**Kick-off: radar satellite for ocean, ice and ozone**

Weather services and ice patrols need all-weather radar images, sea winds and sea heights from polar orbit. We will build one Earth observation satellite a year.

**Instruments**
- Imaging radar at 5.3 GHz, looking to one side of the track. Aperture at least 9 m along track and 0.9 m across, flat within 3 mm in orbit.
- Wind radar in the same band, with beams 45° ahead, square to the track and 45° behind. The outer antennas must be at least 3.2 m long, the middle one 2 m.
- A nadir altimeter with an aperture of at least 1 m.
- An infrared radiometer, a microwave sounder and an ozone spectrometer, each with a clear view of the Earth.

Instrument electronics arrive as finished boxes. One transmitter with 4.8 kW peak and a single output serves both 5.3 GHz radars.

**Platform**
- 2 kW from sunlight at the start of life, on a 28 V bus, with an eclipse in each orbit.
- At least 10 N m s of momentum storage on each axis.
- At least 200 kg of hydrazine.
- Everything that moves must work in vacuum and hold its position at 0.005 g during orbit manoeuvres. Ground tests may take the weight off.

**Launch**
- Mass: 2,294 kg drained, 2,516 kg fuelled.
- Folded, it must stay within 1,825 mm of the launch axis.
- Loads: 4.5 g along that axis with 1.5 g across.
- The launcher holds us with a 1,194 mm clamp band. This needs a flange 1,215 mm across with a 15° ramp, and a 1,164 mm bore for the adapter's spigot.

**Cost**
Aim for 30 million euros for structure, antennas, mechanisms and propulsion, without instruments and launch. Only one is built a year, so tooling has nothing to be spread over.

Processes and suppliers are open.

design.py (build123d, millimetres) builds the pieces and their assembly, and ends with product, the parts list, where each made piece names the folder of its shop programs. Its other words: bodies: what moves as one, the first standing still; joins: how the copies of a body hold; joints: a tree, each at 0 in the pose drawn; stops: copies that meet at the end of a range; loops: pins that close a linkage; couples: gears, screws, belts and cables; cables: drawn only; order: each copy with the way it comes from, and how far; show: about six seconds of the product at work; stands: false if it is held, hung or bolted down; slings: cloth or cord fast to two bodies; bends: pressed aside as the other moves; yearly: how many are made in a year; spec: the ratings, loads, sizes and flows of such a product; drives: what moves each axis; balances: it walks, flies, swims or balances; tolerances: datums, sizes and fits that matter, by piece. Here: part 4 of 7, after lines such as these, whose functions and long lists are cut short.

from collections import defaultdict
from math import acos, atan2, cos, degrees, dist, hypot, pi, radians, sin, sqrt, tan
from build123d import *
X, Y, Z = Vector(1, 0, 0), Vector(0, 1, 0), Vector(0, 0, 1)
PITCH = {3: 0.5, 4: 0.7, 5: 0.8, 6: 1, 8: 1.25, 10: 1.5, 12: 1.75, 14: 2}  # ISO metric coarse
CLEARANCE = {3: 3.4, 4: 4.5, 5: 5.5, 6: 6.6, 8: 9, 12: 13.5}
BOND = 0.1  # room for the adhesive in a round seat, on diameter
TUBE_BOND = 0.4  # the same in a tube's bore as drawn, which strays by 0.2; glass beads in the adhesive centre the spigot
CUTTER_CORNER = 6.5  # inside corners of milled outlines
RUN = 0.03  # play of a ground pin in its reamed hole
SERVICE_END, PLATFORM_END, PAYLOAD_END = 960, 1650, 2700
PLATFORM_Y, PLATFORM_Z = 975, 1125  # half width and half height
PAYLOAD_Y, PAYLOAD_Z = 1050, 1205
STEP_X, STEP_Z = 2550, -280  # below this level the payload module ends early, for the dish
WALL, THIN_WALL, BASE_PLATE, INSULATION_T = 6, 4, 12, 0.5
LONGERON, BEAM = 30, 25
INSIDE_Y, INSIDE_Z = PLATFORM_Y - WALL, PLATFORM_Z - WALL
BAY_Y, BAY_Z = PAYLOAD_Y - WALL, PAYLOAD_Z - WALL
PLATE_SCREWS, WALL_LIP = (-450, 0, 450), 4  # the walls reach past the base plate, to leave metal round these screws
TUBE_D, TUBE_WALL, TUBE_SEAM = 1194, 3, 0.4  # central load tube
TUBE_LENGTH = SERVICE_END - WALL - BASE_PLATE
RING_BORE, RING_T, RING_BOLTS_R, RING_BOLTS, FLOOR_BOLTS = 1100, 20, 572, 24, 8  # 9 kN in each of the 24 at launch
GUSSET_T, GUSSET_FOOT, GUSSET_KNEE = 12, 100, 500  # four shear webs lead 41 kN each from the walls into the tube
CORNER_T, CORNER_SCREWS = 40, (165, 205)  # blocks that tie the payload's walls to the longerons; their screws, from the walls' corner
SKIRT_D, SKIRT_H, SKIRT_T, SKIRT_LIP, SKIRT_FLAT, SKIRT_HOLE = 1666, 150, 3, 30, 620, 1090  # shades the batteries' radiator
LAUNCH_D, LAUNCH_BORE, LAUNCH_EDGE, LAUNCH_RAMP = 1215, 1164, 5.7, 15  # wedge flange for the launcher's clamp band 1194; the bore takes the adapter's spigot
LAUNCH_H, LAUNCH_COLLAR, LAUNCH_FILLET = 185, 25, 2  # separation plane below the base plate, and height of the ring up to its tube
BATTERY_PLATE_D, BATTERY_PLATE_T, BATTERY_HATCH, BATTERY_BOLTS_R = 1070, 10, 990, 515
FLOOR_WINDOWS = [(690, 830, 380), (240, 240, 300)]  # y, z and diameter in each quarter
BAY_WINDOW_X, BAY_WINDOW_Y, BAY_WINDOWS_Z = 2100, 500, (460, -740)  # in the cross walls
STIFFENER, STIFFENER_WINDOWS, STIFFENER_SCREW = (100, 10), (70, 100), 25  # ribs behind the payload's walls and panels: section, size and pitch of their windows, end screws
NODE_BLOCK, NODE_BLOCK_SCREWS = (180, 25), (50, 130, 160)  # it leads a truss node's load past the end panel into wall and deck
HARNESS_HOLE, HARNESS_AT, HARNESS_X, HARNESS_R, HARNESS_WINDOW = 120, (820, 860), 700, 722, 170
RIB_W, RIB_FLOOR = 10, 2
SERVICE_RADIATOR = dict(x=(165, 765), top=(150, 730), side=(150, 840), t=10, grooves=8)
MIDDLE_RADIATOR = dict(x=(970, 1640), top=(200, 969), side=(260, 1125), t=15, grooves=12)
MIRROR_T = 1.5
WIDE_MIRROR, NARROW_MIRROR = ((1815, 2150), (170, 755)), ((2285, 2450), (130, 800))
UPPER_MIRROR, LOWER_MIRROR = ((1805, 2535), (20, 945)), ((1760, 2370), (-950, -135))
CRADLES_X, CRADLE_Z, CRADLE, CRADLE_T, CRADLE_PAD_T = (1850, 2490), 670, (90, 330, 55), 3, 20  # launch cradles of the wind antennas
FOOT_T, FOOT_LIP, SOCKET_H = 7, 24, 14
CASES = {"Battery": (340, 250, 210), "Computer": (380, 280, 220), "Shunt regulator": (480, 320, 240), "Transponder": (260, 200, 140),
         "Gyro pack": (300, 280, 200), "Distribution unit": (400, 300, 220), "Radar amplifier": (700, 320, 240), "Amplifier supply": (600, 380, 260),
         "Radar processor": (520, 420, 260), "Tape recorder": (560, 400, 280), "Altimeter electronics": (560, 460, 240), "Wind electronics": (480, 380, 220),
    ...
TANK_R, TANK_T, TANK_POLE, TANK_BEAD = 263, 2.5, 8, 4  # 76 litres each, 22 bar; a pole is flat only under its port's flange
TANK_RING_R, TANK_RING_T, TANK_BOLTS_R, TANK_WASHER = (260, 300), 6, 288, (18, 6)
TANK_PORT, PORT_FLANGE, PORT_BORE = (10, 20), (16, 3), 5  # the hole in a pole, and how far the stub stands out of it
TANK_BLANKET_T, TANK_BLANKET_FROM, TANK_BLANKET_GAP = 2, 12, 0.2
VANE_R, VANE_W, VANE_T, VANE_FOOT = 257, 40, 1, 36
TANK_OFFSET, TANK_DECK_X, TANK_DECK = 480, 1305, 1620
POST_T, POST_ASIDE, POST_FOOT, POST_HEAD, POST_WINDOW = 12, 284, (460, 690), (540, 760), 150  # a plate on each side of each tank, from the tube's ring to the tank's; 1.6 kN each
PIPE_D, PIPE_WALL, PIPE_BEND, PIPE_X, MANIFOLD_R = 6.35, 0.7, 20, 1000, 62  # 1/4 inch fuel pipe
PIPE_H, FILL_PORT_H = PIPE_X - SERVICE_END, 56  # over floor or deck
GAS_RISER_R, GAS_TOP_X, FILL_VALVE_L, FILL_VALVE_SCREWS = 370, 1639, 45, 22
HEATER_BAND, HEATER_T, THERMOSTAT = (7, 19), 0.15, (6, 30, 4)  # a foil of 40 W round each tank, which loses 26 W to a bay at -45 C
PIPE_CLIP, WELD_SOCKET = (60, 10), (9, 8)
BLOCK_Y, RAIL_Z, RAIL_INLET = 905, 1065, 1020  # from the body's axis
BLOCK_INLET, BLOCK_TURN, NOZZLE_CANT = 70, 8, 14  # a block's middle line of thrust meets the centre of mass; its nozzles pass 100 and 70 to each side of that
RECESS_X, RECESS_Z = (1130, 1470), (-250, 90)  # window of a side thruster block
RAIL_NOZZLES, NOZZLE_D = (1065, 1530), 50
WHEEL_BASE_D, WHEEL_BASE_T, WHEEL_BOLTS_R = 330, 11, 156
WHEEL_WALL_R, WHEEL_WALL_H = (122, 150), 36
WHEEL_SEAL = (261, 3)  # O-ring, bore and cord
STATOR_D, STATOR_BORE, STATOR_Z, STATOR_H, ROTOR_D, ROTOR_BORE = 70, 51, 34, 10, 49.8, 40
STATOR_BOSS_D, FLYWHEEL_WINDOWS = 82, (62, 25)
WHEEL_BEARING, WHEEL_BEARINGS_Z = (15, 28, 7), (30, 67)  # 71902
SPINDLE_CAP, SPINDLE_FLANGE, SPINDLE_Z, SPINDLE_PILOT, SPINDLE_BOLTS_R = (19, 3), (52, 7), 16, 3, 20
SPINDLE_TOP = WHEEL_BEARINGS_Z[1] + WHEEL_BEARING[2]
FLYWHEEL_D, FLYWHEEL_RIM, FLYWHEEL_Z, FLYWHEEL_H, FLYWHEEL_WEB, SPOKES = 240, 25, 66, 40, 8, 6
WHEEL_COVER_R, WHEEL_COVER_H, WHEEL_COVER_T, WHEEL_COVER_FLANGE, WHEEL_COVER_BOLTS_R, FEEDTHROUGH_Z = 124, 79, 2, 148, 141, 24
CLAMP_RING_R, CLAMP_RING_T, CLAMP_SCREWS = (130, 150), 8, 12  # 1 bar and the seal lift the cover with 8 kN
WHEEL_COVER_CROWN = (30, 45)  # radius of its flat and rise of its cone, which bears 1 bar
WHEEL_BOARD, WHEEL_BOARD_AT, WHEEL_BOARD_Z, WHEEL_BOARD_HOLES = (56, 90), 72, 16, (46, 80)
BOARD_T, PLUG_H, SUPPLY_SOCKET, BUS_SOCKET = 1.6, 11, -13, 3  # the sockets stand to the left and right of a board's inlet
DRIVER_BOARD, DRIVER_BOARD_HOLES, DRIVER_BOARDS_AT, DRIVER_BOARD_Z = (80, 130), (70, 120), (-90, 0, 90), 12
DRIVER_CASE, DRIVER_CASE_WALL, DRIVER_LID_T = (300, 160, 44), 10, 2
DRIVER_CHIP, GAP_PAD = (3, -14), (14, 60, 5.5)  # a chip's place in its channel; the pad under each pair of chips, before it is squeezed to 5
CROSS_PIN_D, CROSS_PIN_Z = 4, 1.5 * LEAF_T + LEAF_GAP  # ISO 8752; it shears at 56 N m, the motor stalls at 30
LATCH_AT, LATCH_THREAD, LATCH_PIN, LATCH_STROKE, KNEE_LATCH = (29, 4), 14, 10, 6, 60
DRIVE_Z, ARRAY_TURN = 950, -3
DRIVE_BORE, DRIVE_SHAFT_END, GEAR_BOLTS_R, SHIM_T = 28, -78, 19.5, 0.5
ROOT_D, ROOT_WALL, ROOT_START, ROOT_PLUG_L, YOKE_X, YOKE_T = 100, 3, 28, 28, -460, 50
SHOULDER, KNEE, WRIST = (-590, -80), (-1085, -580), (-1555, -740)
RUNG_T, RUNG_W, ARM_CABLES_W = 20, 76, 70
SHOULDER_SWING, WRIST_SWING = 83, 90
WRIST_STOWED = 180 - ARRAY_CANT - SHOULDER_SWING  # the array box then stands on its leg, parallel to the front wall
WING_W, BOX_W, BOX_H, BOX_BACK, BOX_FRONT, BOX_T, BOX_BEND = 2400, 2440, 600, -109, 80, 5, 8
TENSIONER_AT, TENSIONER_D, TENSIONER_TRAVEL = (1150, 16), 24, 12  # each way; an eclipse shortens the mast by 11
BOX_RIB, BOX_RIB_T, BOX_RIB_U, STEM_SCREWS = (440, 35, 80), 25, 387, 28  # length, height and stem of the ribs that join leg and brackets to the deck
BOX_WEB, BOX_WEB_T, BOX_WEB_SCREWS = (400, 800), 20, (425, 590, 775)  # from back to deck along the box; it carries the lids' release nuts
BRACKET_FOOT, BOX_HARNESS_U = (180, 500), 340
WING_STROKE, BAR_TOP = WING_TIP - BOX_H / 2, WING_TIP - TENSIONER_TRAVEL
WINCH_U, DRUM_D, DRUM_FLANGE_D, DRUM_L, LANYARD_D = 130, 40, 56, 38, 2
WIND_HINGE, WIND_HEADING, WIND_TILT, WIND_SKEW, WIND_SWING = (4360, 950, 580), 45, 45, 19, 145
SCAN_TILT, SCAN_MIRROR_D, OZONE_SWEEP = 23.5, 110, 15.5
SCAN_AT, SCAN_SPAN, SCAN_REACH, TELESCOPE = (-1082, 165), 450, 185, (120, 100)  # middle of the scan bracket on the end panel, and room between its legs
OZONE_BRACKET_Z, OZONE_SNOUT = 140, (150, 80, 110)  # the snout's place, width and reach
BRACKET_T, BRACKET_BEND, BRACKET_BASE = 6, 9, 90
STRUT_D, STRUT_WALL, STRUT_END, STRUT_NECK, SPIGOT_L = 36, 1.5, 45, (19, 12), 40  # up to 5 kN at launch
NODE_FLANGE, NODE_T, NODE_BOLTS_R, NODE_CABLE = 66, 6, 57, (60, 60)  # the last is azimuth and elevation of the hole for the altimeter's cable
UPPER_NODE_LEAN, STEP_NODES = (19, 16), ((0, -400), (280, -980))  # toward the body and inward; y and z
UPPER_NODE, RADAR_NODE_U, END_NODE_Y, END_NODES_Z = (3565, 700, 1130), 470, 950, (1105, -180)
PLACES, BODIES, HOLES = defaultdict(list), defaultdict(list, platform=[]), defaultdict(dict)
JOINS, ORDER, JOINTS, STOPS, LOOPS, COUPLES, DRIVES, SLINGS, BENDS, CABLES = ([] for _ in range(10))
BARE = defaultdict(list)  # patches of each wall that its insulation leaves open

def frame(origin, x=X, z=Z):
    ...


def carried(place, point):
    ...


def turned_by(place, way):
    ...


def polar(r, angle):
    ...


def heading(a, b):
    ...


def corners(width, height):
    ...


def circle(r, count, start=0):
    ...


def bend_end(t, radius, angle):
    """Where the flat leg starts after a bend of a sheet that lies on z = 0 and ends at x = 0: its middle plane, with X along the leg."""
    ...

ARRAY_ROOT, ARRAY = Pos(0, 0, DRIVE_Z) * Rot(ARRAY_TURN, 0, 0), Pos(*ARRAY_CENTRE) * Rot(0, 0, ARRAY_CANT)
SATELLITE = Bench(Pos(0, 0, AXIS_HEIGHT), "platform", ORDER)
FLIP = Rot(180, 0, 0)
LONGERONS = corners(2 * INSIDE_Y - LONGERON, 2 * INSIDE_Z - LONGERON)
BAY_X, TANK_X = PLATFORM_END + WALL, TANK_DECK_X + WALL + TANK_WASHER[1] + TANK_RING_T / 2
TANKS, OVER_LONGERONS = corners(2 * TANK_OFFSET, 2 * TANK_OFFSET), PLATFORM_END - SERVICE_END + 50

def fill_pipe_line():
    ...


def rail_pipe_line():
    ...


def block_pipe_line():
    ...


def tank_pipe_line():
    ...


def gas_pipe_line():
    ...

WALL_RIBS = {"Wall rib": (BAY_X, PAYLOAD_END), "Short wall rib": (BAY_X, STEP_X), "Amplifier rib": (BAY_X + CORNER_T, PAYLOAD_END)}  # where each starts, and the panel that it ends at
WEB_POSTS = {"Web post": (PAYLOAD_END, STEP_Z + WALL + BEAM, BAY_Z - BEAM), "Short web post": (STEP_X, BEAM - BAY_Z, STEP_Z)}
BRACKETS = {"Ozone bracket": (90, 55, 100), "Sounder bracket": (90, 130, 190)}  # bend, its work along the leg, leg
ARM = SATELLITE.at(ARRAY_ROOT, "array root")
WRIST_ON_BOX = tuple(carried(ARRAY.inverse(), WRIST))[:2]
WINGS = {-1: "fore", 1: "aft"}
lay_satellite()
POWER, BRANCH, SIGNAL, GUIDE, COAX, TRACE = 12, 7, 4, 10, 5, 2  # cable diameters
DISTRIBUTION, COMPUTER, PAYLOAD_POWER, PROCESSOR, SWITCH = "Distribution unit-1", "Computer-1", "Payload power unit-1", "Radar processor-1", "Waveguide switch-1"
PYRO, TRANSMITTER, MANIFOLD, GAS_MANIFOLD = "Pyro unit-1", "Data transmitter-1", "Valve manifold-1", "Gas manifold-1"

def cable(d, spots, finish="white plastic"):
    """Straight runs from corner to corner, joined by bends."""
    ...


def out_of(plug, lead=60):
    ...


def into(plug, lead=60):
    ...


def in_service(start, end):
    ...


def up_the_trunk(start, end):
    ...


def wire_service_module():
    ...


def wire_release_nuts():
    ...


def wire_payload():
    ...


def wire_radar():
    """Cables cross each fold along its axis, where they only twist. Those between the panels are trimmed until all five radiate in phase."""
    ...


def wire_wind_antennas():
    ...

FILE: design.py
def wire_array():
    arm, box = ARM.at(body="array arm"), ARM.at(ARRAY, "array box")
    window, (u, n), upper, lower = YOKE_X - 66, WRIST_ON_BOX, Vector(*KNEE) - Vector(*SHOULDER), Vector(*KNEE) - Vector(*WRIST)
    root = lambda y, z: ARM.run((-DRIVE_SHAFT_END, y, z), (window + y, y, z))

    def to_box(y, z):
        w = (ARM_CABLES_W - 4) * (1 if z > 0 else -1) + z
        path = [Vector(*SHOULDER) + upper.normalized() * 50, Vector(*KNEE) - upper.normalized() * 60, Vector(*KNEE) - lower.normalized() * 40, Vector(*WRIST) + lower.normalized() * 50]
        return root(y, z) + ARM.run((window + y, -60, z), (SHOULDER[0] + 20, SHOULDER[1], w)) + arm.run(*(point + Vector(0, y, w) for point in path)) + box.run((u - 30, n + 50, w))

    for way, name, first in ((1, "upper", 12), (-1, "lower", 14)):
        inlet, band = box.run((BOX_HARNESS_U, BOX_BACK - 80, way * 8), (BOX_HARNESS_U, -40, way * 8)), lambda pole: box.run((pole * BOX_HARNESS_U, -5, way * 30), (pole * BOX_HARNESS_U, -4.5, way * 200))
        cable(BRANCH, to_box(0, way * 4) + inlet + band(1), "black plastic")  # two cores: plus ends on one half of the blanket's wiring, and minus runs on to the other
        cable(BRANCH, inlet + box.run((BOX_HARNESS_U - 60, -6, way * 8), (60 - BOX_HARNESS_U, -6, way * 8)) + band(-1), "black plastic")
        cable(SIGNAL, to_box(-6.5, way * 3) + box.run((WINCH_U + 50, BOX_BACK - 200, way * 8)) + into(name + " winch"), "black plastic")
        lane = lambda *spots: box.run(*((way * u, -62, w) for u, w in spots))
        nuts = [f"Release nut-{first + k}" for k in (0, 1)][::-way]
        to_nuts = box.run((BOX_HARNESS_U + way * 10, BOX_BACK - 80, 0), (BOX_HARNESS_U + way * 10, -50, 0), *([(200, -50, 20), (-200, -50, 20)] * (way < 0))) + lane((BOX_RIB_U - 30, 46), (BOX_RIB_U + 30, 46), (580, 64))
        cable(SIGNAL, in_service(out_of(PYRO), into("slip ring", 50)))  # the firing lines of this lid's two nuts
        cable(SIGNAL, to_box(-5, way * 8) + to_nuts + into(nuts[0], 6), "black plastic")
        round_web = box.run(*((way * BOX_WEB[1] + way * 30, -62, w) for w in (64, -64)))
        cable(SIGNAL, out_of(nuts[0], 6) + round_web + into(nuts[1], 6), "black plastic")
    cable(SIGNAL, to_box(6.5, 3) + box.run((u + 70, n + 70, ARM_CABLES_W), (u + 70, n + 70, 340)) + into("arm wrist", 35), "black plastic")
    cable(SIGNAL, out_of("arm wrist", 35) + box.run((u + 64, n + 80, 340), (u + 64, n + 80, -260)) + into("arm wrist switch", 30), "black plastic")
    cable(SIGNAL, root(6.5, -3) + ARM.run((window, 45, -3), (window, 45, 340)) + into("arm shoulder", 35), "black plastic")
    cable(SIGNAL, out_of("arm shoulder", 35) + ARM.run((window - 10, 45, 340), (window - 10, 45, -260)) + into("arm shoulder switch", 30), "black plastic")


def double_main_feeds():
    """One power cable bears 43 A in vacuum, so each main feed has a second one, in a lane of its own."""
    cable(POWER, in_service(out_of("slip ring", 50), into("Shunt regulator-1")))
    cable(POWER, in_service(out_of("Shunt regulator-1"), into(DISTRIBUTION)))
    cable(POWER, up_the_trunk(out_of(DISTRIBUTION), into(PAYLOAD_POWER)))


wire_service_module()
wire_release_nuts()
wire_payload()
wire_radar()
wire_wind_antennas()
wire_array()
double_main_feeds()


def drawn_in(fore, aft, wind, wings):
    """A radar wing's outer fold leads its inner fold, so that the truss behind it can follow."""
    bar = TENSIONER_TRAVEL if wings else 0
    pose = {"upper wing": -wings, "lower wing": -wings, "upper tensioner": bar, "lower tensioner": bar}
    for wing, (inner, outer) in zip(WINGS.values(), (fore, aft)):
        pose |= {f"radar {wing} inner": inner, f"radar {wing} outer": outer, f"wind {wing} hinge": wind}
    return pose


OPEN, STARTED, HALF, STOWED = (0, 0), (0, 25), (90, 102), (180, 180)
LATCHES = [joint["name"] for joint in JOINTS if joint["name"].endswith("latch")]

SHOW = [
    {"move": dict.fromkeys(LATCHES, LATCH_STROKE) | {"array drive": ARRAY_TURN}, "seconds": 0.1},
    {"move": drawn_in(STARTED, STARTED, 20, 900), "seconds": 0.2},
    {"move": drawn_in(STOWED, HALF, WIND_SWING, WING_STROKE), "seconds": 0.9},
    {"move": drawn_in(STOWED, STOWED, WIND_SWING, WING_STROKE) | {"arm shoulder": SHOULDER_SWING, "arm wrist": WRIST_STOWED}, "seconds": 0.6},
    {"move": drawn_in(STOWED, HALF, WIND_SWING, WING_STROKE) | {"arm shoulder": 0, "arm wrist": 0}, "seconds": 0.7},
    {"move": drawn_in(STARTED, STARTED, 20, 900), "seconds": 1.2},
    {"move": drawn_in(OPEN, OPEN, 0, 0), "seconds": 0.3},
    {"move": dict.fromkeys(LATCHES, 0), "seconds": 0.1},
    {"move": {"array drive": 360, "radiometer mirror": 1440, "ozone mirror": OZONE_SWEEP, "wheel x": 1440, "wheel y": 1440, "wheel z": 1440}, "seconds": 2.6, "steady": True},
]

# ---------------------------------------------------------------- Features that many pieces share

ON_FLOOR, FROM_TOP = (Align.CENTER, Align.CENTER, Align.MIN), (Align.CENTER, Align.CENTER, Align.MAX)


def bore(place, d, depth):
    """A hole that goes down from the place's XY plane."""
    with Locations(place):
        Cylinder(d / 2, depth, align=FROM_TOP, mode=Mode.SUBTRACT)


def tapped(place, d, depth):
    """A thread two pitches longer than its screw, in a tap hole that is three pitches deeper still."""
    core, thread = d - PITCH[d], depth + 2 * PITCH[d]
    bore(place, d, thread)
    bore(place, core, thread + 3 * PITCH[d])
    with Locations(place * Pos(0, 0, -thread - 3 * PITCH[d])):
        Cone(0, core / 2, 0.3 * core, align=FROM_TOP, mode=Mode.SUBTRACT)


def screw_holes(piece):
    """The holes that the layout's screws and cables need in this piece, one series for each size."""
    series = defaultdict(list)
    for place, *size in HOLES[piece].values():
        series[tuple(size)].append(place)
    for (d, depth, threaded), places in series.items():
        with Locations(*places):
            (tapped if threaded else bore)(Location(), d, depth)


def round_inside_corners(outline, radius=CUTTER_CORNER):
    """Gives the hollow corners of an outline the radius that an end mill leaves."""
    face = outline.sketch_local.face()
    hollow_at = lambda corner: sum(face.is_inside(Vector(corner) + Vector(*spot)) for spot in circle(0.5, 72)) > 37
    fillet([corner for corner in face.outer_wire().vertices() if hollow_at(corner)], radius)


def turned(*profile):
    """Revolves a half section of (radius, height) corners about Z."""
    with BuildSketch(Plane.XZ) as section:
        Polygon(*profile, align=None)
    revolve(section.sketch, Axis.Z)


def hollow(section, length, start=0):
    """A length of round (diameter, wall) or box (width, height, wall) tube along Z."""
    *outside, wall = section
    with BuildSketch(Plane.XY.offset(start)) as sketch:
        if len(outside) == 1:
            Circle(outside[0] / 2)
            Circle(outside[0] / 2 - wall, mode=Mode.SUBTRACT)
        else:
            Rectangle(*outside)
            Rectangle(outside[0] - 2 * wall, outside[1] - 2 * wall, mode=Mode.SUBTRACT)
    extrude(sketch.sketch, length)


def tube(section, length, piece=None):
    with BuildPart() as part:
        hollow(section, length)
        screw_holes(piece)
    return part.part


def bar(width, height, length, piece, align=ON_FLOOR):
    with BuildPart() as part:
        Box(width, height, length, align=align)
        screw_holes(piece)
    return part.part


def channel(piece, length, width, height, wall):
    """Along X, open on top."""
    with BuildPart() as part:
        Box(length, width, height, align=ON_FLOOR)
        with Locations((0, 0, wall)):
            Box(length, width - 2 * wall, height, align=ON_FLOOR, mode=Mode.SUBTRACT)
        screw_holes(piece)
    return part.part


def plate(piece, length, width, t, windows=(), centre=(0, 0)):
    """A flat rectangle with round windows (x, y, diameter)."""
    with BuildPart() as part:
        with BuildSketch():
            with Locations(centre):
                Rectangle(length, width)
            for x, y, d in windows:
                with Locations((x, y)):
                    Circle(d / 2, mode=Mode.SUBTRACT)
        extrude(amount=t)
        screw_holes(piece)
    return part.part


def shaped_plate(piece, outline, t, windows=()):
    """A flat polygon with round windows (x, y, diameter), and the cutter's radius in its hollow corners."""
    with BuildPart() as part:
        with BuildSketch() as sketch:
            Polygon(*outline, align=None)
            round_inside_corners(sketch)
            for x, y, d in windows:
                with Locations((x, y)):
                    Circle(d / 2, mode=Mode.SUBTRACT)
        extrude(amount=t, dir=Z)
        screw_holes(piece)
    return part.part


def flange(place, width, t, radius, angle, length):
    """A bend and a flat leg, along the place's X."""
    axis = Axis(carried(place, (0, 0, t + radius if angle > 0 else -radius)), turned_by(place, Y * (-1 if angle > 0 else 1)))
    with BuildSketch(Plane(place * frame((0, 0, t / 2), Y, X))) as edge:
        Rectangle(width, t)
    revolve(edge.sketch, axis, abs(angle))
    with Locations(place * bend_end(t, radius, angle)):
        Box(length, width, t, align=(Align.MIN, Align.CENTER, Align.CENTER))


def bent_tube(points, d, wall, radius):
    with BuildLine() as path:
        FilletPolyline(*points, radius=radius)
    with BuildSketch(Plane(points[0], z_dir=Vector(points[1]) - Vector(points[0]))) as section:
        Circle(d / 2)
        Circle(d / 2 - wall, mode=Mode.SUBTRACT)
    sweep(section.sketch, path.wire())


def spun(mandrel, t, hole=0):
    """A shell of thickness t outside a mandrel, which is given as a wire in the XZ plane from the axis outward."""
    edges, section = mandrel.order_edges(), []
    out = lambda edge, at: edge @ at + (edge % at).cross(Y) * -t
    for edge in edges:
        line = edge.geom_type == GeomType.LINE
        section += [edge, Edge.make_line(out(edge, 0), out(edge, 1)) if line else Edge.make_three_point_arc(*(out(edge, at) for at in (0, 0.5, 1)))]
    section += [Edge.make_line(edge @ at, out(edge, at)) for edge, at in ((edges[0], 0), (edges[-1], 1))]
    revolve(Face(Wire.combine(section, 1e-4)[0]), Axis.Z)
    if hole:
        bore(Pos(0, 0, 1), hole, t + 2)


def spur_teeth(module, count, face, backlash=0.1, first=0):
    """An involute gear of 20 degrees on z = 0, with a tooth at the angle first."""
    pitch, alpha = module * count / 2, radians(20)
    base, root, tip = pitch * cos(alpha), pitch - 1.25 * module, pitch + module
    involute = lambda r: tan(acos(min(base / r, 1))) - acos(min(base / r, 1))
    half = lambda r: degrees((pi * module / 2 - backlash) / (2 * pitch) + involute(pitch) - involute(r))
    low = max(base, root)
    radii = (low, (low + tip) / 2, tip)
    edges = []
    for mid in (first + 360 * k / count for k in range(count)):
        for way in (-1, 1):
            edges.append(Edge.make_three_point_arc(*(polar(r, mid + way * half(r)) for r in radii)))
            if low > root:
                edges.append(Edge.make_line(polar(root, mid + way * half(low)), polar(low, mid + way * half(low))))
        edges.append(Edge.make_line(polar(tip, mid - half(tip)), polar(tip, mid + half(tip))))
        edges.append(Edge.make_line(polar(root, mid + half(low)), polar(root, mid + 360 / count - half(low))))
    extrude(Face(Wire(edges)), face, dir=Z, clean=False)


def set_screw_hole(z, reach):
    bore(frame((-reach, 0, z), Z, -X), 5, reach)


def cross_pin_hole(z, reach):
    bore(frame((0, reach, z), X, Y), CROSS_PIN_D, 2 * reach)


def tongue_blank(d, wall, reach, tip):
    spigot = d / 2 - wall - TUBE_BOND / 2
    return [(0, tip), (d / 2, tip), (d / 2, -reach), (spigot, -reach), (spigot, 1 - reach - SPIGOT_L), (spigot - 1, -reach - SPIGOT_L), (0, -reach - SPIGOT_L)]


def tongue_end(d, wall, reach, tongue, width, tip, hole):
    """A tube's end fitting about its pin, which lies along X: a tongue up to z = tip, a collar, and a spigot for the tube that ends at z = -reach."""
    collar = 8 - reach
    turned(*tongue_blank(d, wall, reach, tip))
    with BuildSketch(Plane.XY.offset(collar)) as waste:
        Circle(d)
        Rectangle(tongue, width, mode=Mode.SUBTRACT)
    extrude(waste.sketch, tip - collar, mode=Mode.SUBTRACT)
    bore(frame((d, 0, 0), Y, X), hole, 2 * d)


# ---------------------------------------------------------------- Platform structure


def quartered(windows):
    return [(i * y, j * z, d) for y, z, d in windows for i in (-1, 1) for j in (-1, 1)]


def make_base_plate():
    return plate("Base plate", 2 * INSIDE_Y, 2 * INSIDE_Z, BASE_PLATE, [(0, 0, BATTERY_HATCH)])


def make_battery_plate():
    return pillar("Battery plate", BATTERY_PLATE_D, BATTERY_PLATE_T)


def rolled(piece, length):
    with BuildPart() as part:
        hollow((TUBE_D, TUBE_WALL), length)
        with Locations((0, -TUBE_D / 2)):
            Box(TUBE_SEAM, 20, length, align=ON_FLOOR, mode=Mode.SUBTRACT)  # butt seam
        screw_holes(piece)
    return part.part


def make_central_tube():
    return rolled("Central tube", TUBE_LENGTH)


TUBE_SEAT = TUBE_D - 2 * TUBE_WALL - 2 * BOND  # a tube is rolled and welded over its rings


def make_tube_ring():
    return tube((TUBE_SEAT, (TUBE_SEAT - RING_BORE) / 2), RING_T, "Tube ring")


def gusset(piece, reach, windows=()):
    """From the central tube to a wall, along X; its slant clears the array drive and the torquers."""
    r, top = TUBE_D / 2, SERVICE_END - WALL
    outline = [(BASE_PLATE, r), (top, r), (top, reach), (GUSSET_KNEE, reach), (BASE_PLATE, r + GUSSET_FOOT)]
    return shaped_plate(piece, outline, GUSSET_T, [(HARNESS_X, HARNESS_R, HARNESS_WINDOW), (430, 730, 150), *windows])


def make_side_gusset():
    return gusset("Side gusset", INSIDE_Y)


def make_top_gusset():
    return gusset("Top gusset", INSIDE_Z, [(720, 960, 180)])


def mandrel(*corners, radius):
    """A spinning mandrel's profile from (radius, height) corners."""
    with BuildLine(Plane.XZ) as line:
        FilletPolyline(*corners, radius=radius)
    return line.wire()


def bowl(flat, *points):
    """A mandrel's profile that is flat in the middle and then flows through (radius, height) points."""
    with BuildLine(Plane.XZ) as line:
        last = Line((0, 0), (flat, 0))
        for point in points:
            last = TangentArc(last @ 1, point, tangent=last % 1)
    return line.wire()


def shell(piece, profile, t, hole=0):
    with BuildPart() as part:
        spun(profile, t, hole)
        screw_holes(piece)
    return part.part


def skirt_profile():
    return mandrel((0, 0), (SKIRT_FLAT, 0), (SKIRT_D / 2 - SKIRT_LIP, SKIRT_H), (SKIRT_D / 2, SKIRT_H), radius=20)


def make_skirt():
    return shell("Skirt", skirt_profile(), SKIRT_T, SKIRT_HOLE)


LAUNCH_TUBE_L = LAUNCH_H - LAUNCH_COLLAR - SKIRT_T


def make_launch_tube():
    return rolled("Launch tube", LAUNCH_TUBE_L)


def make_launch_flange():
    return tube((TUBE_SEAT, (TUBE_SEAT - RING_BORE) / 2), RING_T, "Launch flange")


def ramp_height(r):
    return LAUNCH_EDGE + (LAUNCH_D / 2 - r) * tan(radians(LAUNCH_RAMP))


def make_launch_ring():
    """The separation plane is z = 0."""
    bore_r, neck, rim = LAUNCH_BORE / 2, TUBE_D / 2, LAUNCH_D / 2
    with BuildPart() as part:
        with BuildSketch(Plane.XZ) as section:
            Polygon((bore_r, 0), (rim, 0), (rim, LAUNCH_EDGE), (neck, ramp_height(neck)), (neck, LAUNCH_COLLAR), (TUBE_SEAT / 2, LAUNCH_COLLAR),
                    (TUBE_SEAT / 2, 2 * LAUNCH_COLLAR), (bore_r, 2 * LAUNCH_COLLAR), align=None)
            fillet(section.vertices().sort_by_distance((neck, ramp_height(neck)))[0], LAUNCH_FILLET)
        revolve(section.sketch, Axis.Z)
    return part.part


def make_longeron():
    return bar(LONGERON, LONGERON, PLATFORM_END - BASE_PLATE, "Longeron")


def make_service_floor():
    with BuildPart() as part:
        add(plate("Service floor", 2 * INSIDE_Y - 1, 2 * INSIDE_Z - 1, WALL, quartered(FLOOR_WINDOWS)))
        with Locations(*LONGERONS):
            Box(LONGERON + 2, LONGERON + 2, WALL, align=ON_FLOOR, mode=Mode.SUBTRACT)
    return part.part


def wall(piece, start, end, half, windows=()):
    return plate(piece, end - start, 2 * half, WALL, windows, ((start + end) / 2, 0))


def make_service_top_wall():
    return wall("Service top wall", -WALL_LIP, SERVICE_END, INSIDE_Y)


def make_service_bottom_wall():
    return wall("Service bottom wall", -WALL_LIP, SERVICE_END, INSIDE_Y)


def make_service_front_wall():
    return wall("Service front wall", -WALL_LIP, SERVICE_END, PLATFORM_Z)


def make_service_rear_wall():
    return wall("Service rear wall", -WALL_LIP, SERVICE_END, PLATFORM_Z)


def thruster_wall(piece):
    return wall(piece, SERVICE_END, PLATFORM_END, INSIDE_Y, [(x, 0, NOZZLE_D + 10) for x in RAIL_NOZZLES])


def recess_wall(piece, up):
    with BuildPart() as part:
        add(wall(piece, SERVICE_END, PLATFORM_END, PLATFORM_Z))
        with BuildSketch():
            with Locations((sum(RECESS_X) / 2, up * sum(RECESS_Z) / 2)):
                RectangleRounded(RECESS_X[1] - RECESS_X[0], RECESS_Z[1] - RECESS_Z[0], 12)
        extrude(amount=WALL, mode=Mode.SUBTRACT)
    return part.part


def make_propulsion_top_wall():
    return thruster_wall("Propulsion top wall")


def make_propulsion_bottom_wall():
    return thruster_wall("Propulsion bottom wall")


def make_propulsion_front_wall():
    return recess_wall("Propulsion front wall", 1)


def make_propulsion_rear_wall():
    return recess_wall("Propulsion rear wall", -1)


def ribbed(piece, sizes, kind):
    length, width = (b - a for a, b in (sizes["x"], sizes[kind]))
    pitch = (width - RIB_W) / sizes["grooves"]
    with BuildPart() as part:
        Box(length, width, sizes["t"], align=ON_FLOOR)
        with BuildSketch(Plane.XY.offset(RIB_FLOOR)):
            with GridLocations(0, pitch, 1, sizes["grooves"]):
                Rectangle(length, pitch - RIB_W)
        extrude(amount=sizes["t"], mode=Mode.SUBTRACT)
        screw_holes(piece)
    return part.part


def make_service_top_radiator():
    return ribbed("Service top radiator", SERVICE_RADIATOR, "top")


def make_service_side_radiator():
    return ribbed("Service side radiator", SERVICE_RADIATOR, "side")


def make_propulsion_top_radiator():
    return ribbed("Propulsion top radiator", MIDDLE_RADIATOR, "top")


def make_propulsion_side_radiator():
    return ribbed("Propulsion side radiator", MIDDLE_RADIATOR, "side")


# ---------------------------------------------------------------- Propulsion


def make_tank_post():
    height = TANK_DECK_X - SERVICE_END
    outline = [(r, 0) for r in POST_FOOT] + [(r, height) for r in POST_HEAD[::-1]]
    return shaped_plate("Tank post", outline, POST_T, [(sum(POST_FOOT + POST_HEAD) / 4, height / 2, POST_WINDOW)])


def make_tank_deck():
    return plate("Tank deck", TANK_DECK, TANK_DECK, WALL, [(y, z, 2 * (TANK_R + TANK_T + TANK_BEAD)) for y, z in TANKS])


def tank_profile():
    """A dome from its flat pole to the ring at the equator, on which it stands square."""
    with BuildLine(Plane.XZ) as line:
        Line((0, 0), (TANK_POLE, 0))
        dome = TangentArc((TANK_POLE, 0), (TANK_R, TANK_R - TANK_POLE), tangent=(1, 0))
        Line(dome @ 1, (TANK_R, TANK_R - TANK_RING_T / 2))
    return line.wire()


def make_tank_half():
    return shell("Tank half", tank_profile(), TANK_T, TANK_PORT[0])


def make_tank_port():
    """Its spigot centres it in the pole; its stub has the pipe's size, and is long enough for the orbital welding head."""
    spigot, (flange_d, t), length = (TANK_PORT[0] - BOND) / 2, PORT_FLANGE, TANK_PORT[1]
    with BuildPart() as part:
        turned((PORT_BORE / 2, -TANK_T), (spigot, -TANK_T), (spigot, 0), (flange_d / 2, 0), (flange_d / 2, t), (PIPE_D / 2 + 2, t), (PIPE_D / 2, t + 2), (PIPE_D / 2, length), (PORT_BORE / 2, length))
    return part.part


def make_tank_washer():
    """It keeps the tank's warmth from the deck."""
    d, t = TANK_WASHER
    return tube((d, (d - CLEARANCE[6]) / 2), t)


def tank_dome(over):
    """The upper half of a tank as a solid, larger by the given layer."""
    r = TANK_R + TANK_T + over
    with BuildPart(mode=Mode.PRIVATE) as part:
        Cylinder(r, r, align=ON_FLOOR)
        fillet(part.edges().group_by(Axis.Z)[-1], r - TANK_POLE)
    return part.part


def make_tank_blanket():
    """It is open at the pole, for the pipe."""
    with BuildPart() as part:
        add(tank_dome(TANK_BLANKET_GAP + TANK_BLANKET_T))
        add(tank_dome(TANK_BLANKET_GAP), mode=Mode.SUBTRACT)
        split(bisect_by=Plane.XY.offset(TANK_BLANKET_FROM))
        split(bisect_by=Plane.XY.offset(TANK_R), keep=Keep.BOTTOM)
    return part.part


def make_tank_ring():
    inner, outer = TANK_RING_R
    return tube((2 * outer, outer - inner), TANK_RING_T, "Tank ring")


def make_tank_vane():
    """It runs just off the wall, so that surface tension leads the weightless hydrazine to the outlet, which its foot straddles."""
    with BuildPart() as part:
        with BuildSketch():
            Circle(VANE_R)
            Rectangle(2 * TANK_RING_R[0], TANK_RING_T)
            Rectangle(VANE_FOOT, TANK_R, align=(Align.CENTER, Align.MAX))
            RectangleRounded(2 * TANK_R, 2 * TANK_R, TANK_R - TANK_POLE, mode=Mode.INTERSECT)
            Circle(VANE_R - VANE_W, mode=Mode.SUBTRACT)
            with Locations((0, -TANK_R)):
                Circle(PIPE_D, mode=Mode.SUBTRACT)
        extrude(amount=VANE_T)
    return part.part


def make_fill_valve():
    """Its flange lies against the inside of the wall, and its nose has a sealing cap."""
    with BuildPart() as part:
        with BuildSketch():
            SlotCenterToCenter(2 * FILL_VALVE_SCREWS, 20)
        extrude(amount=-10)
        turned((0, -30), (9, -30), (9, 28), (7, 30), (0, 30))
        stub(Pos(0, 0, -FILL_VALVE_L) * FLIP, FILL_VALVE_L - 30)
        screw_holes("Fill valve")
    return part.part


def pipe(line):
    with BuildPart() as part:
        bent_tube(line, PIPE_D, PIPE_WALL, PIPE_BEND)
    return part.part


def make_tank_pipe():
    return pipe(tank_pipe_line())


def make_gas_pipe():
    return pipe(gas_pipe_line())


def make_fill_pipe():
    return pipe(fill_pipe_line())


def make_block_pipe():
    return pipe(block_pipe_line())

def clip(height):
    """A saddle that a pipe is bonded into; titanium keeps the pipe's warmth from the floor."""
    with BuildPart() as part:
        with BuildSketch():
            Polygon((-PIPE_CLIP[0] / 2, 0), (PIPE_CLIP[0] / 2, 0), (7, height), (-7, height), align=None)
            with Locations((0, height)):
                Circle((PIPE_D + BOND) / 2, mode=Mode.SUBTRACT)
        extrude(amount=PIPE_CLIP[1])
    return part.part


def make_pipe_clip():
    return clip(PIPE_H)


def make_tall_pipe_clip():
    return clip(FILL_PORT_H)


def make_tank_heater():
    (low, high), r = HEATER_BAND, TANK_R + TANK_T + TANK_BLANKET_GAP
    with BuildPart() as part:
        top = r - (high - TANK_POLE) ** 2 / (2 * (r - TANK_POLE))  # it follows the dome
        turned((r - HEATER_T, low), (r, low), (top, high), (top - HEATER_T, high))
        with Locations((r - HEATER_T / 2, 0, low)):
            Box(*THERMOSTAT, align=(Align.MIN, Align.CENTER, Align.MIN))
    return part.part


def make_rail_pipe():
    return pipe(rail_pipe_line())


def stub(place, length):
    """A pipe stub along the place's -Z, open at its end."""
    with Locations(place):
        Cylinder(PIPE_D / 2, length + 2, align=FROM_TOP)
    bore(place, PIPE_D - 2 * PIPE_WALL, length)


def weld_socket(place, length):
    """A stub whose end is a socket for a pipe, which bottoms at the place."""
    mouth, (d, depth) = place * Pos(0, 0, WELD_SOCKET[1]), WELD_SOCKET
    with Locations(mouth):
        Cylinder(d / 2, depth + length + 2, align=FROM_TOP)
    bore(mouth, PIPE_D + 0.05, depth)
    bore(place, PIPE_D - 2 * PIPE_WALL, length)


def manifold(piece, outlets, top):
    """A body on a foot, with a stub at each (azimuth, height)."""
    with BuildPart() as part:
        with BuildSketch():
            SlotCenterToCenter(150, 30, rotation=22.5)
        extrude(amount=FOOT_T)
        turned((0, 0), (40, 0), (40, top - 14), (14, top - 14), (14, top), (0, top))
        for azimuth, height in outlets:
            stub(Rot(0, 0, azimuth) * frame((MANIFOLD_R, 0, height), Y, X), MANIFOLD_R - 40)
        screw_holes(piece)
    return part.part


def make_valve_manifold():
    return manifold("Valve manifold", [(azimuth, PIPE_H) for azimuth in range(0, 360, 45)] + [(270, FILL_PORT_H)], 78)


def make_gas_manifold():
    return manifold("Gas manifold", [(azimuth, PIPE_H) for azimuth in (45, 135, 225, 270, 315)], 64)


def nozzle(place, d, length):
    with Locations(place):
        Cylinder(d / 2, 0.6 * length, align=ON_FLOOR)
        with Locations((0, 0, 0.6 * length)):
            Cone(0.2 * d, 0.45 * d, 0.4 * length, align=ON_FLOOR)
            Cone(0.05 * d, 0.4 * d, 0.4 * length, align=ON_FLOOR, mode=Mode.SUBTRACT)


def make_thruster_block():
    with BuildPart() as part:
        with Locations((-15, 0)):
            Box(90, 370, FOOT_T, align=ON_FLOOR)
        with Locations((-25, 0)):
            Box(70, 300, RECESS_X[1] - SERVICE_END, align=ON_FLOOR)
        for x in (RECESS_X[0] + 70, sum(RECESS_X) / 2, RECESS_X[1] - 70):
            for y in (-70, 70):
                nozzle(Pos(0, y, x - SERVICE_END) * Rot(0, 90 + NOZZLE_CANT, 0), NOZZLE_D, 95)
        weld_socket(frame((-BLOCK_INLET, 0, PIPE_H), Y, -X), 10)
        screw_holes("Thruster block")
    return part.part


def make_thruster_rail():
    with BuildPart() as part:
        Box(70, 120, FOOT_T, align=ON_FLOOR)
        Box(70, 60, RAIL_NOZZLES[1] + 40 - SERVICE_END, align=ON_FLOOR)
        for x in RAIL_NOZZLES:
            nozzle(frame((35, 0, x - SERVICE_END), Y, X), NOZZLE_D, 140)
        weld_socket(frame((RAIL_INLET - RAIL_Z, 0, PIPE_H), Y, -X), 10)
        screw_holes("Thruster rail")
    return part.part


# ---------------------------------------------------------------- Reaction wheel


def make_wheel_base():
    seal, cord = (WHEEL_SEAL[0] + WHEEL_SEAL[1]) / 2, WHEEL_SEAL[1]
    with BuildPart() as part:
        Cylinder(WHEEL_BASE_D / 2, WHEEL_BASE_T, align=ON_FLOOR)
        hollow((2 * WHEEL_WALL_R[1], WHEEL_WALL_R[1] - WHEEL_WALL_R[0]), WHEEL_WALL_H)
        Cylinder(STATOR_BOSS_D / 2, STATOR_Z + STATOR_H, align=ON_FLOOR)
        with Locations((WHEEL_BOARD_AT, 0)):
            with Locations(*corners(*WHEEL_BOARD_HOLES)):
                Cylinder(3.5, WHEEL_BOARD_Z, align=ON_FLOOR)
        top = Pos(0, 0, STATOR_Z + STATOR_H)
        bore(top, STATOR_D + 0.05, STATOR_H)
        bore(top, STATOR_D - 3, STATOR_Z + STATOR_H - SPINDLE_Z - SPINDLE_PILOT)
        bore(top, SPINDLE_FLANGE[0] + RUN, STATOR_Z + STATOR_H - SPINDLE_Z)  # centres the spindle; no hole goes through the sealed floor
        with BuildSketch(Plane.XY.offset(WHEEL_WALL_H)):
            Circle(seal + 0.7 * cord)
            Circle(seal - 0.7 * cord, mode=Mode.SUBTRACT)
        extrude(amount=0.7 - cord, mode=Mode.SUBTRACT)
        screw_holes("Wheel base")
    return part.part


def make_wheel_spindle():
    """It ends just under the upper bearing's face, so that the cap clamps the inner rings."""
    r, collar, rim, seat, top = WHEEL_BEARING[0] / 2, WHEEL_BEARINGS_Z[0], SPINDLE_FLANGE[0] / 2, SPINDLE_Z + SPINDLE_FLANGE[1], SPINDLE_TOP - 0.3
    with BuildPart() as part:
        turned((0, SPINDLE_Z), (rim - 0.5, SPINDLE_Z), (rim, SPINDLE_Z + 0.5), (rim, seat), (r + 4, seat), (r + 2, seat + 2), (r + 2, collar), (r, collar), (r, top - 0.5), (r - 0.5, top), (0, top))
        screw_holes("Wheel spindle")
    return part.part


def make_spindle_cap():
    return pillar("Spindle cap", *SPINDLE_CAP)


def make_flywheel():
    (low, high), seat, width = WHEEL_BEARINGS_Z, WHEEL_BEARING[1] - 0.02, WHEEL_BEARING[2]  # seats N7
    r, rim, hub, top, web = FLYWHEEL_D / 2, FLYWHEEL_D / 2 - FLYWHEEL_RIM, (ROTOR_BORE - 0.04) / 2, FLYWHEEL_Z + FLYWHEEL_H, FLYWHEEL_Z + FLYWHEEL_WEB
    shoulder = STATOR_Z + STATOR_H + 2
    with BuildPart() as part:
        turned((seat / 2 + 0.5, low), (hub - 0.5, low), (hub, low + 0.5), (hub, shoulder), (hub + 3, shoulder), (hub + 3, FLYWHEEL_Z), (r - 1, FLYWHEEL_Z), (r, FLYWHEEL_Z + 1), (r, top - 1), (r - 1, top),
               (rim, top), (rim, web), (seat / 2 + 0.5, web), (seat / 2, web - 0.5), (seat / 2, high), (seat / 2 - 1.5, high), (seat / 2 - 1.5, low + width), (seat / 2, low + width), (seat / 2, low + 0.5))
        for x, y in circle(FLYWHEEL_WINDOWS[0], SPOKES, 30):
            bore(Pos(x, y, web), FLYWHEEL_WINDOWS[1], FLYWHEEL_WEB)
    return part.part


def make_wheel_stator():
    r, gap = STATOR_D / 2, STATOR_BORE / 2
    with BuildPart() as part:
        turned((gap, 0), (gap + 1.3, 0), (gap + 1.3, -5), (r - 2, -5), (r - 2, 0), (r, 0), (r, STATOR_H), (r - 2, STATOR_H), (r - 2, STATOR_H + 5), (gap + 1.3, STATOR_H + 5), (gap + 1.3, STATOR_H), (gap, STATOR_H))
    return part.part


def make_wheel_rotor():
    return tube((ROTOR_D, (ROTOR_D - ROTOR_BORE) / 2), STATOR_H + 4)


def make_wheel_bearing_outer_ring():
    return bearing_ring(WHEEL_BEARING, True, 4.3)


def make_wheel_bearing_inner_ring():
    return bearing_ring(WHEEL_BEARING, False, 2.1)


def make_bearing_spacer():
    """As long as the shoulder between the outer rings: the matched pair has its preload when it is clamped."""
    return tube((19, 1.95), WHEEL_BEARINGS_Z[1] - WHEEL_BEARINGS_Z[0] - WHEEL_BEARING[2])


def make_wheel_seal():
    with BuildPart() as part:
        Torus(sum(WHEEL_SEAL) / 2, WHEEL_SEAL[1] / 2)
    return part.part


def wheel_cover_profile():
    flat, rise = WHEEL_COVER_CROWN
    return mandrel((0, 0), (flat, 0), (WHEEL_COVER_R, rise), (WHEEL_COVER_R, rise + WHEEL_COVER_H), (WHEEL_COVER_FLANGE, rise + WHEEL_COVER_H), radius=5)


def make_wheel_cover():
    return shell("Wheel cover", wheel_cover_profile(), WHEEL_COVER_T)


def make_clamp_ring():
    return tube((2 * CLAMP_RING_R[1], CLAMP_RING_R[1] - CLAMP_RING_R[0]), CLAMP_RING_T, "Clamp ring")


def make_feedthrough():
    with BuildPart() as part:
        turned((0, -30), (6.95, -30), (6.95, 0), (10, 0), (10, 22), (0, 22))
    return part.part


def circuit_board(size, holes):
    return plate(None, *size, BOARD_T, [(x, y, 3.2) for x, y in corners(*holes)])


def make_wheel_board():
    return circuit_board(WHEEL_BOARD, WHEEL_BOARD_HOLES)


# ---------------------------------------------------------------- Electronics


def make_driver_board():
    return circuit_board(DRIVER_BOARD, DRIVER_BOARD_HOLES)


def make_gap_pad():
    return plate(None, *GAP_PAD)


def make_driver_case():
    length, width, height = DRIVER_CASE
    with BuildPart() as part:
        Box(length + 2 * FOOT_LIP, width, FOOT_T, align=ON_FLOOR)
        Box(length, width, height, align=ON_FLOOR)
        for floor, inside in ((DRIVER_BOARD_Z, width - 2 * DRIVER_CASE_WALL), (FOOT_T, DRIVER_BOARD_HOLES[1] - 8)):  # the step is a ledge for the boards
            with BuildSketch(Plane.XY.offset(floor)):
                RectangleRounded(length - 2 * DRIVER_CASE_WALL, inside, 9)
            extrude(amount=height, mode=Mode.SUBTRACT)
        with BuildSketch(Plane.XY.offset(FOOT_T)):  # room for the leads of the sockets
            with Locations(*((x, 0) for x in DRIVER_BOARDS_AT)):
                RectangleRounded(DRIVER_BOARD_HOLES[0] - 10, width - 2 * DRIVER_CASE_WALL, 9)
        extrude(amount=height, mode=Mode.SUBTRACT)
        screw_holes("Driver case")
    return part.part


def make_driver_lid():
    return plate("Driver lid", *DRIVER_CASE[:2], DRIVER_LID_T)


def make_case(piece):
    """A bought unit: a stack of machined frames on a foot flange, with its sockets on top."""
    length, width, height = CASES[piece]
    frames = max(round(length / 70), 2)
    with BuildPart() as part:
        Box(length + 2 * FOOT_LIP, width, FOOT_T, align=ON_FLOOR)
        Box(length, width - 8, height - 4, align=ON_FLOOR)
        with GridLocations(length / frames, 0, frames, 1):
            Box(length / frames - 6, width, height, align=ON_FLOOR)
        with Locations((0, 0, height - 4)):
            Box(min(length / 2, 70), min(width / 2, 40), SOCKET_H + 4, align=ON_FLOOR)
        screw_holes(piece)
    return part.part


def make_sensor(piece):
    """A bought sensor or antenna: a plain housing on a foot flange, with a hooded eye on top."""
    length, width, height = CASES[piece]
    eye = min(length, width) * 0.45
    with BuildPart() as part:
        Box(length + 2 * FOOT_LIP, min(width, 50), FOOT_T, align=ON_FLOOR)
        Box(length, width, 0.6 * height, align=ON_FLOOR)
        with Locations((0, (width - min(length, width)) / 2, 0.6 * height)):
            Cone(0.8 * eye, eye, 0.4 * height, align=ON_FLOOR)
            Cone(0.6 * eye, 0.9 * eye, 0.4 * height, align=ON_FLOOR, mode=Mode.SUBTRACT)
        screw_holes(piece)
    return part.part


def make_instrument(piece):
    """A bought instrument under its insulation."""
    length, width, height = CASES[piece]
    with BuildPart() as part:
        Box(length, width, height, align=ON_FLOOR)
        fillet(part.edges().filter_by(Axis.X).group_by(Axis.Z)[-1], 0.12 * width)
        Box(length + 2 * FOOT_LIP, width, FOOT_T, align=ON_FLOOR)
        with Locations((0, 0, height)):
            Box(70, 40, SOCKET_H, align=ON_FLOOR)
        screw_holes(piece)
    return part.part


def make_ozone_spectrometer():
    """The window in its snout looks at the scan mirror."""
    (x, size, reach), width = OZONE_SNOUT, CASES["Ozone spectrometer"][1]
    mirror_at = Vector(0, width / 2 + BRACKET_T + BRACKET_BEND + BRACKETS["Ozone bracket"][1], OZONE_BRACKET_Z + BRACKET_T + BRACKET_BEND + 58)
    with BuildPart() as part:
        add(make_instrument("Ozone spectrometer"))
        with Locations((x, width / 2 - 20, mirror_at.Z)):
            Box(size, reach + 20, size, align=(Align.CENTER, Align.MIN, Align.CENTER))
        bore(frame(mirror_at + X * (x - size / 2), Y, -X), 40, 15)
    return part.part


def make_telescope():
    """The radiometer's optical head, with its window toward the scan mirror."""
    d, length = TELESCOPE
    with BuildPart() as part:
        turned((0, 0), (d / 2, 0), (d / 2, length), (SCAN_MIRROR_D / 2, length), (SCAN_MIRROR_D / 2, length - 30), (0, length - 30))
        with Locations((d / 2, 0, 30)):
            Box(2 * SOCKET_H, 30, 20)
        screw_holes("Telescope")
    return part.part


def make_magnetic_torquer():
    length, width, height = CASES["Magnetic torquer"]
    with BuildPart() as part:
        for way in (-1, 1):
            with Locations((way * (length / 2 + FOOT_LIP - 30), 0)):
                Box(60, width, FOOT_T, align=ON_FLOOR)
            with Locations((way * (length / 2 - 15), 0)):
                Box(30, width, height, align=ON_FLOOR)
        with Locations((0, 0, 0.6 * height)):
            Cylinder(22, length - 20, rotation=(0, 90, 0))
            Box(40, 24, 0.4 * height + SOCKET_H, align=ON_FLOOR)
        screw_holes("Magnetic torquer")
    return part.part


def make_whip_antenna():
    length, width, height = CASES["Whip antenna"]
    with BuildPart() as part:
        Box(length + 2 * FOOT_LIP, width, FOOT_T, align=ON_FLOOR)
        turned((0, 0), (length / 2, 0), (16, 90), (16, 0.48 * height), (36, 0.5 * height), (12, 0.64 * height), (7, 0.66 * height), (5, height), (0, height))
        screw_holes("Whip antenna")
    return part.part


def make_command_antenna():
    length, width, height = CASES["Command antenna"]
    with BuildPart() as part:
        Box(length + 2 * FOOT_LIP, width / 2, FOOT_T, align=ON_FLOOR)
        turned((0, 0), (width / 2, 0), (width / 2, 40), (0.4 * width, 45), (0.15 * width, height), (0, height))
        screw_holes("Command antenna")
    return part.part


# ---------------------------------------------------------------- Payload module


def make_shield():
    return plate("Shield", 2 * BAY_Y, 2 * BAY_Z, WALL)


def make_corner_block():
    """About its longeron: it bridges the corner between two walls."""
    y, z = BAY_Y - abs(LONGERONS[0][0]), BAY_Z - abs(LONGERONS[0][1])
    return shaped_plate("Corner block", [(y, z - 240), (y, z - 150), (y - 140, z), (y - 230, z)], CORNER_T)


def make_beam():
    return bar(BEAM, BEAM, PAYLOAD_END - WALL - BAY_X, "Beam")


def make_short_beam():
    return bar(BEAM, BEAM, STEP_X - WALL - BAY_X, "Short beam")


def web_post(piece):
    _, low, high = WEB_POSTS[piece]
    return bar(BEAM, BEAM, high - low, piece)


def make_web_post():
    return web_post("Web post")


def make_short_web_post():
    return web_post("Short web post")


def make_node_block():
    """About the corner between its two walls, with a notch for the beam there."""
    (size, t), notch, middle = NODE_BLOCK, BEAM + 3, BAY_Y - END_NODE_Y
    return shaped_plate("Node block", [(notch, 0), (size, 0), (size, size - 50), (size - 50, size), (0, size), (0, notch), (notch, notch)], t, [(middle, middle, 70)])


def stiffener(piece, length, node=None):
    """Its edge along X is bonded to the wall. It has no window where a node is screwed to it."""
    (depth, t), (d, pitch) = STIFFENER, STIFFENER_WINDOWS
    count = int((length - 60) / pitch)
    spots = (length / 2 + (k - (count - 1) / 2) * pitch for k in range(count))
    return plate(piece, length, depth, t, [(x, depth / 2, d) for x in spots if not node or abs(x - node) > NODE_BOLTS_R + d / 2], (length / 2, depth / 2))


def rib_on_wall(piece):
    start, end = WALL_RIBS[piece]
    return stiffener(piece, end - WALL - start)


def make_wall_rib():
    return rib_on_wall("Wall rib")


def make_short_wall_rib():
    return rib_on_wall("Short wall rib")


def make_amplifier_rib():
    return rib_on_wall("Amplifier rib")


PANEL_RIB_L = int(BAY_Y - BEAM / 2 - THIN_WALL)


def make_panel_rib():
    return stiffener("Panel rib", PANEL_RIB_L)


def make_tripod_rib():
    return stiffener("Tripod rib", PANEL_RIB_L, BAY_Y - STEP_NODES[1][0])


def bay_plate(piece, end, low, high, t, windows):
    return plate(piece, end - WALL - BAY_X, high - low, t, [(BAY_WINDOW_X, y, d) for y, d in windows], ((end - WALL + BAY_X) / 2, (low + high) / 2))


def make_payload_deck():
    return bay_plate("Payload deck", PAYLOAD_END, -BAY_Y, BAY_Y, WALL, [(-BAY_WINDOW_Y, 600), (BAY_WINDOW_Y, 600)])


def make_upper_web():
    return bay_plate("Upper web", PAYLOAD_END, STEP_Z + WALL, BAY_Z, THIN_WALL, [(BAY_WINDOWS_Z[0], 700)])


def make_lower_web():
    return bay_plate("Lower web", STEP_X, -BAY_Z, STEP_Z, THIN_WALL, [(BAY_WINDOWS_Z[1], 550)])


def stepped_wall(piece, up):
    with BuildPart() as part:
        add(wall(piece, PLATFORM_END, PAYLOAD_END, PAYLOAD_Z))
        with Locations(((STEP_X + PAYLOAD_END) / 2, up * (STEP_Z - PAYLOAD_Z) / 2)):
            Box(PAYLOAD_END - STEP_X, PAYLOAD_Z + STEP_Z, WALL, align=ON_FLOOR, mode=Mode.SUBTRACT)
    return part.part


def make_payload_front_wall():
    return stepped_wall("Payload front wall", 1)


def make_payload_rear_wall():
    return stepped_wall("Payload rear wall", -1)


def make_payload_top_wall():
    return wall("Payload top wall", PLATFORM_END, PAYLOAD_END, BAY_Y)


def make_payload_bottom_wall():
    return wall("Payload bottom wall", PLATFORM_END, STEP_X, BAY_Y)


def make_end_panel():
    return plate("End panel", 2 * BAY_Y, BAY_Z - STEP_Z, WALL, centre=(0, (BAY_Z + STEP_Z) / 2))


def make_step_panel():
    return plate("Step panel", 2 * BAY_Y, BAY_Z + STEP_Z, WALL, centre=(0, (STEP_Z - BAY_Z) / 2))


def mirror_tile(piece, sizes):
    return plate(piece, *(b - a for a, b in sizes), MIRROR_T)


def make_upper_mirror():
    return mirror_tile("Upper mirror", UPPER_MIRROR)


def make_lower_mirror():
    return mirror_tile("Lower mirror", LOWER_MIRROR)


def make_wide_mirror():
    return mirror_tile("Wide mirror", WIDE_MIRROR)


def make_narrow_mirror():
    return mirror_tile("Narrow mirror", NARROW_MIRROR)


def make_cradle():
    width, length, height = CRADLE
    with BuildPart() as part:
        Box(width, length - 4 * CRADLE_T, CRADLE_T, align=ON_FLOOR)
        for turn in (90, 270):
            flange(Rot(0, 0, turn) * Pos(length / 2 - 2 * CRADLE_T, 0), width, CRADLE_T, CRADLE_T, 90, height - 2 * CRADLE_T)
        screw_holes("Cradle")
    return part.part


def make_cradle_pad():
    return plate("Cradle pad", CRADLE[0], CRADLE[1] / 2, CRADLE_PAD_T)


# ---------------------------------------------------------------- Insulation


def insulation(piece, panel, way=Z, hatch=0):
    """A blanket cut to its panel, clear of windows, screw heads and whatever stands on the outside."""
    face = panel.faces().sort_by(Axis.Z)[0]
    outside = lambda place: turned_by(place, Z).dot(way) > 0.99
    flat = lambda place: Pos(place.position.X, place.position.Y) * Rot(0, 0, heading((0, 0), tuple(turned_by(place, X))))
    with BuildPart() as part:
        with BuildSketch():
            add(Face(face.outer_wire()))
            for window in (wire for wire in face.inner_wires() if wire.length > 100):
                add(Face(window), mode=Mode.SUBTRACT)
            for place, d, _, threaded in HOLES[piece].values():
                if outside(place) and not threaded:
                    with Locations(flat(place)):
                        Circle(d / 2 + 5, mode=Mode.SUBTRACT)
            for place, length, width in BARE[piece]:
                if outside(place):
                    with Locations(flat(place)):
                        Rectangle(length + 2, width + 2, mode=Mode.SUBTRACT) if width else Circle(length / 2 + 1, mode=Mode.SUBTRACT)
            if hatch:
                Circle(hatch, mode=Mode.SUBTRACT)
        extrude(amount=INSULATION_T, dir=Z)
    return part.part


def make_base_plate_insulation():
    return insulation("Base plate", make_base_plate(), -Z, SKIRT_FLAT + 10)


def make_service_top_wall_insulation():
    return insulation("Service top wall", make_service_top_wall())


def make_service_bottom_wall_insulation():
    return insulation("Service bottom wall", make_service_bottom_wall())


def make_service_front_wall_insulation():
    return insulation("Service front wall", make_service_front_wall())


def make_service_rear_wall_insulation():
    return insulation("Service rear wall", make_service_rear_wall())


def make_propulsion_top_wall_insulation():
    return insulation("Propulsion top wall", make_propulsion_top_wall())


def make_propulsion_bottom_wall_insulation():
    return insulation("Propulsion bottom wall", make_propulsion_bottom_wall())


def make_propulsion_front_wall_insulation():
    return insulation("Propulsion front wall", make_propulsion_front_wall())


def make_propulsion_rear_wall_insulation():
    return insulation("Propulsion rear wall", make_propulsion_rear_wall())
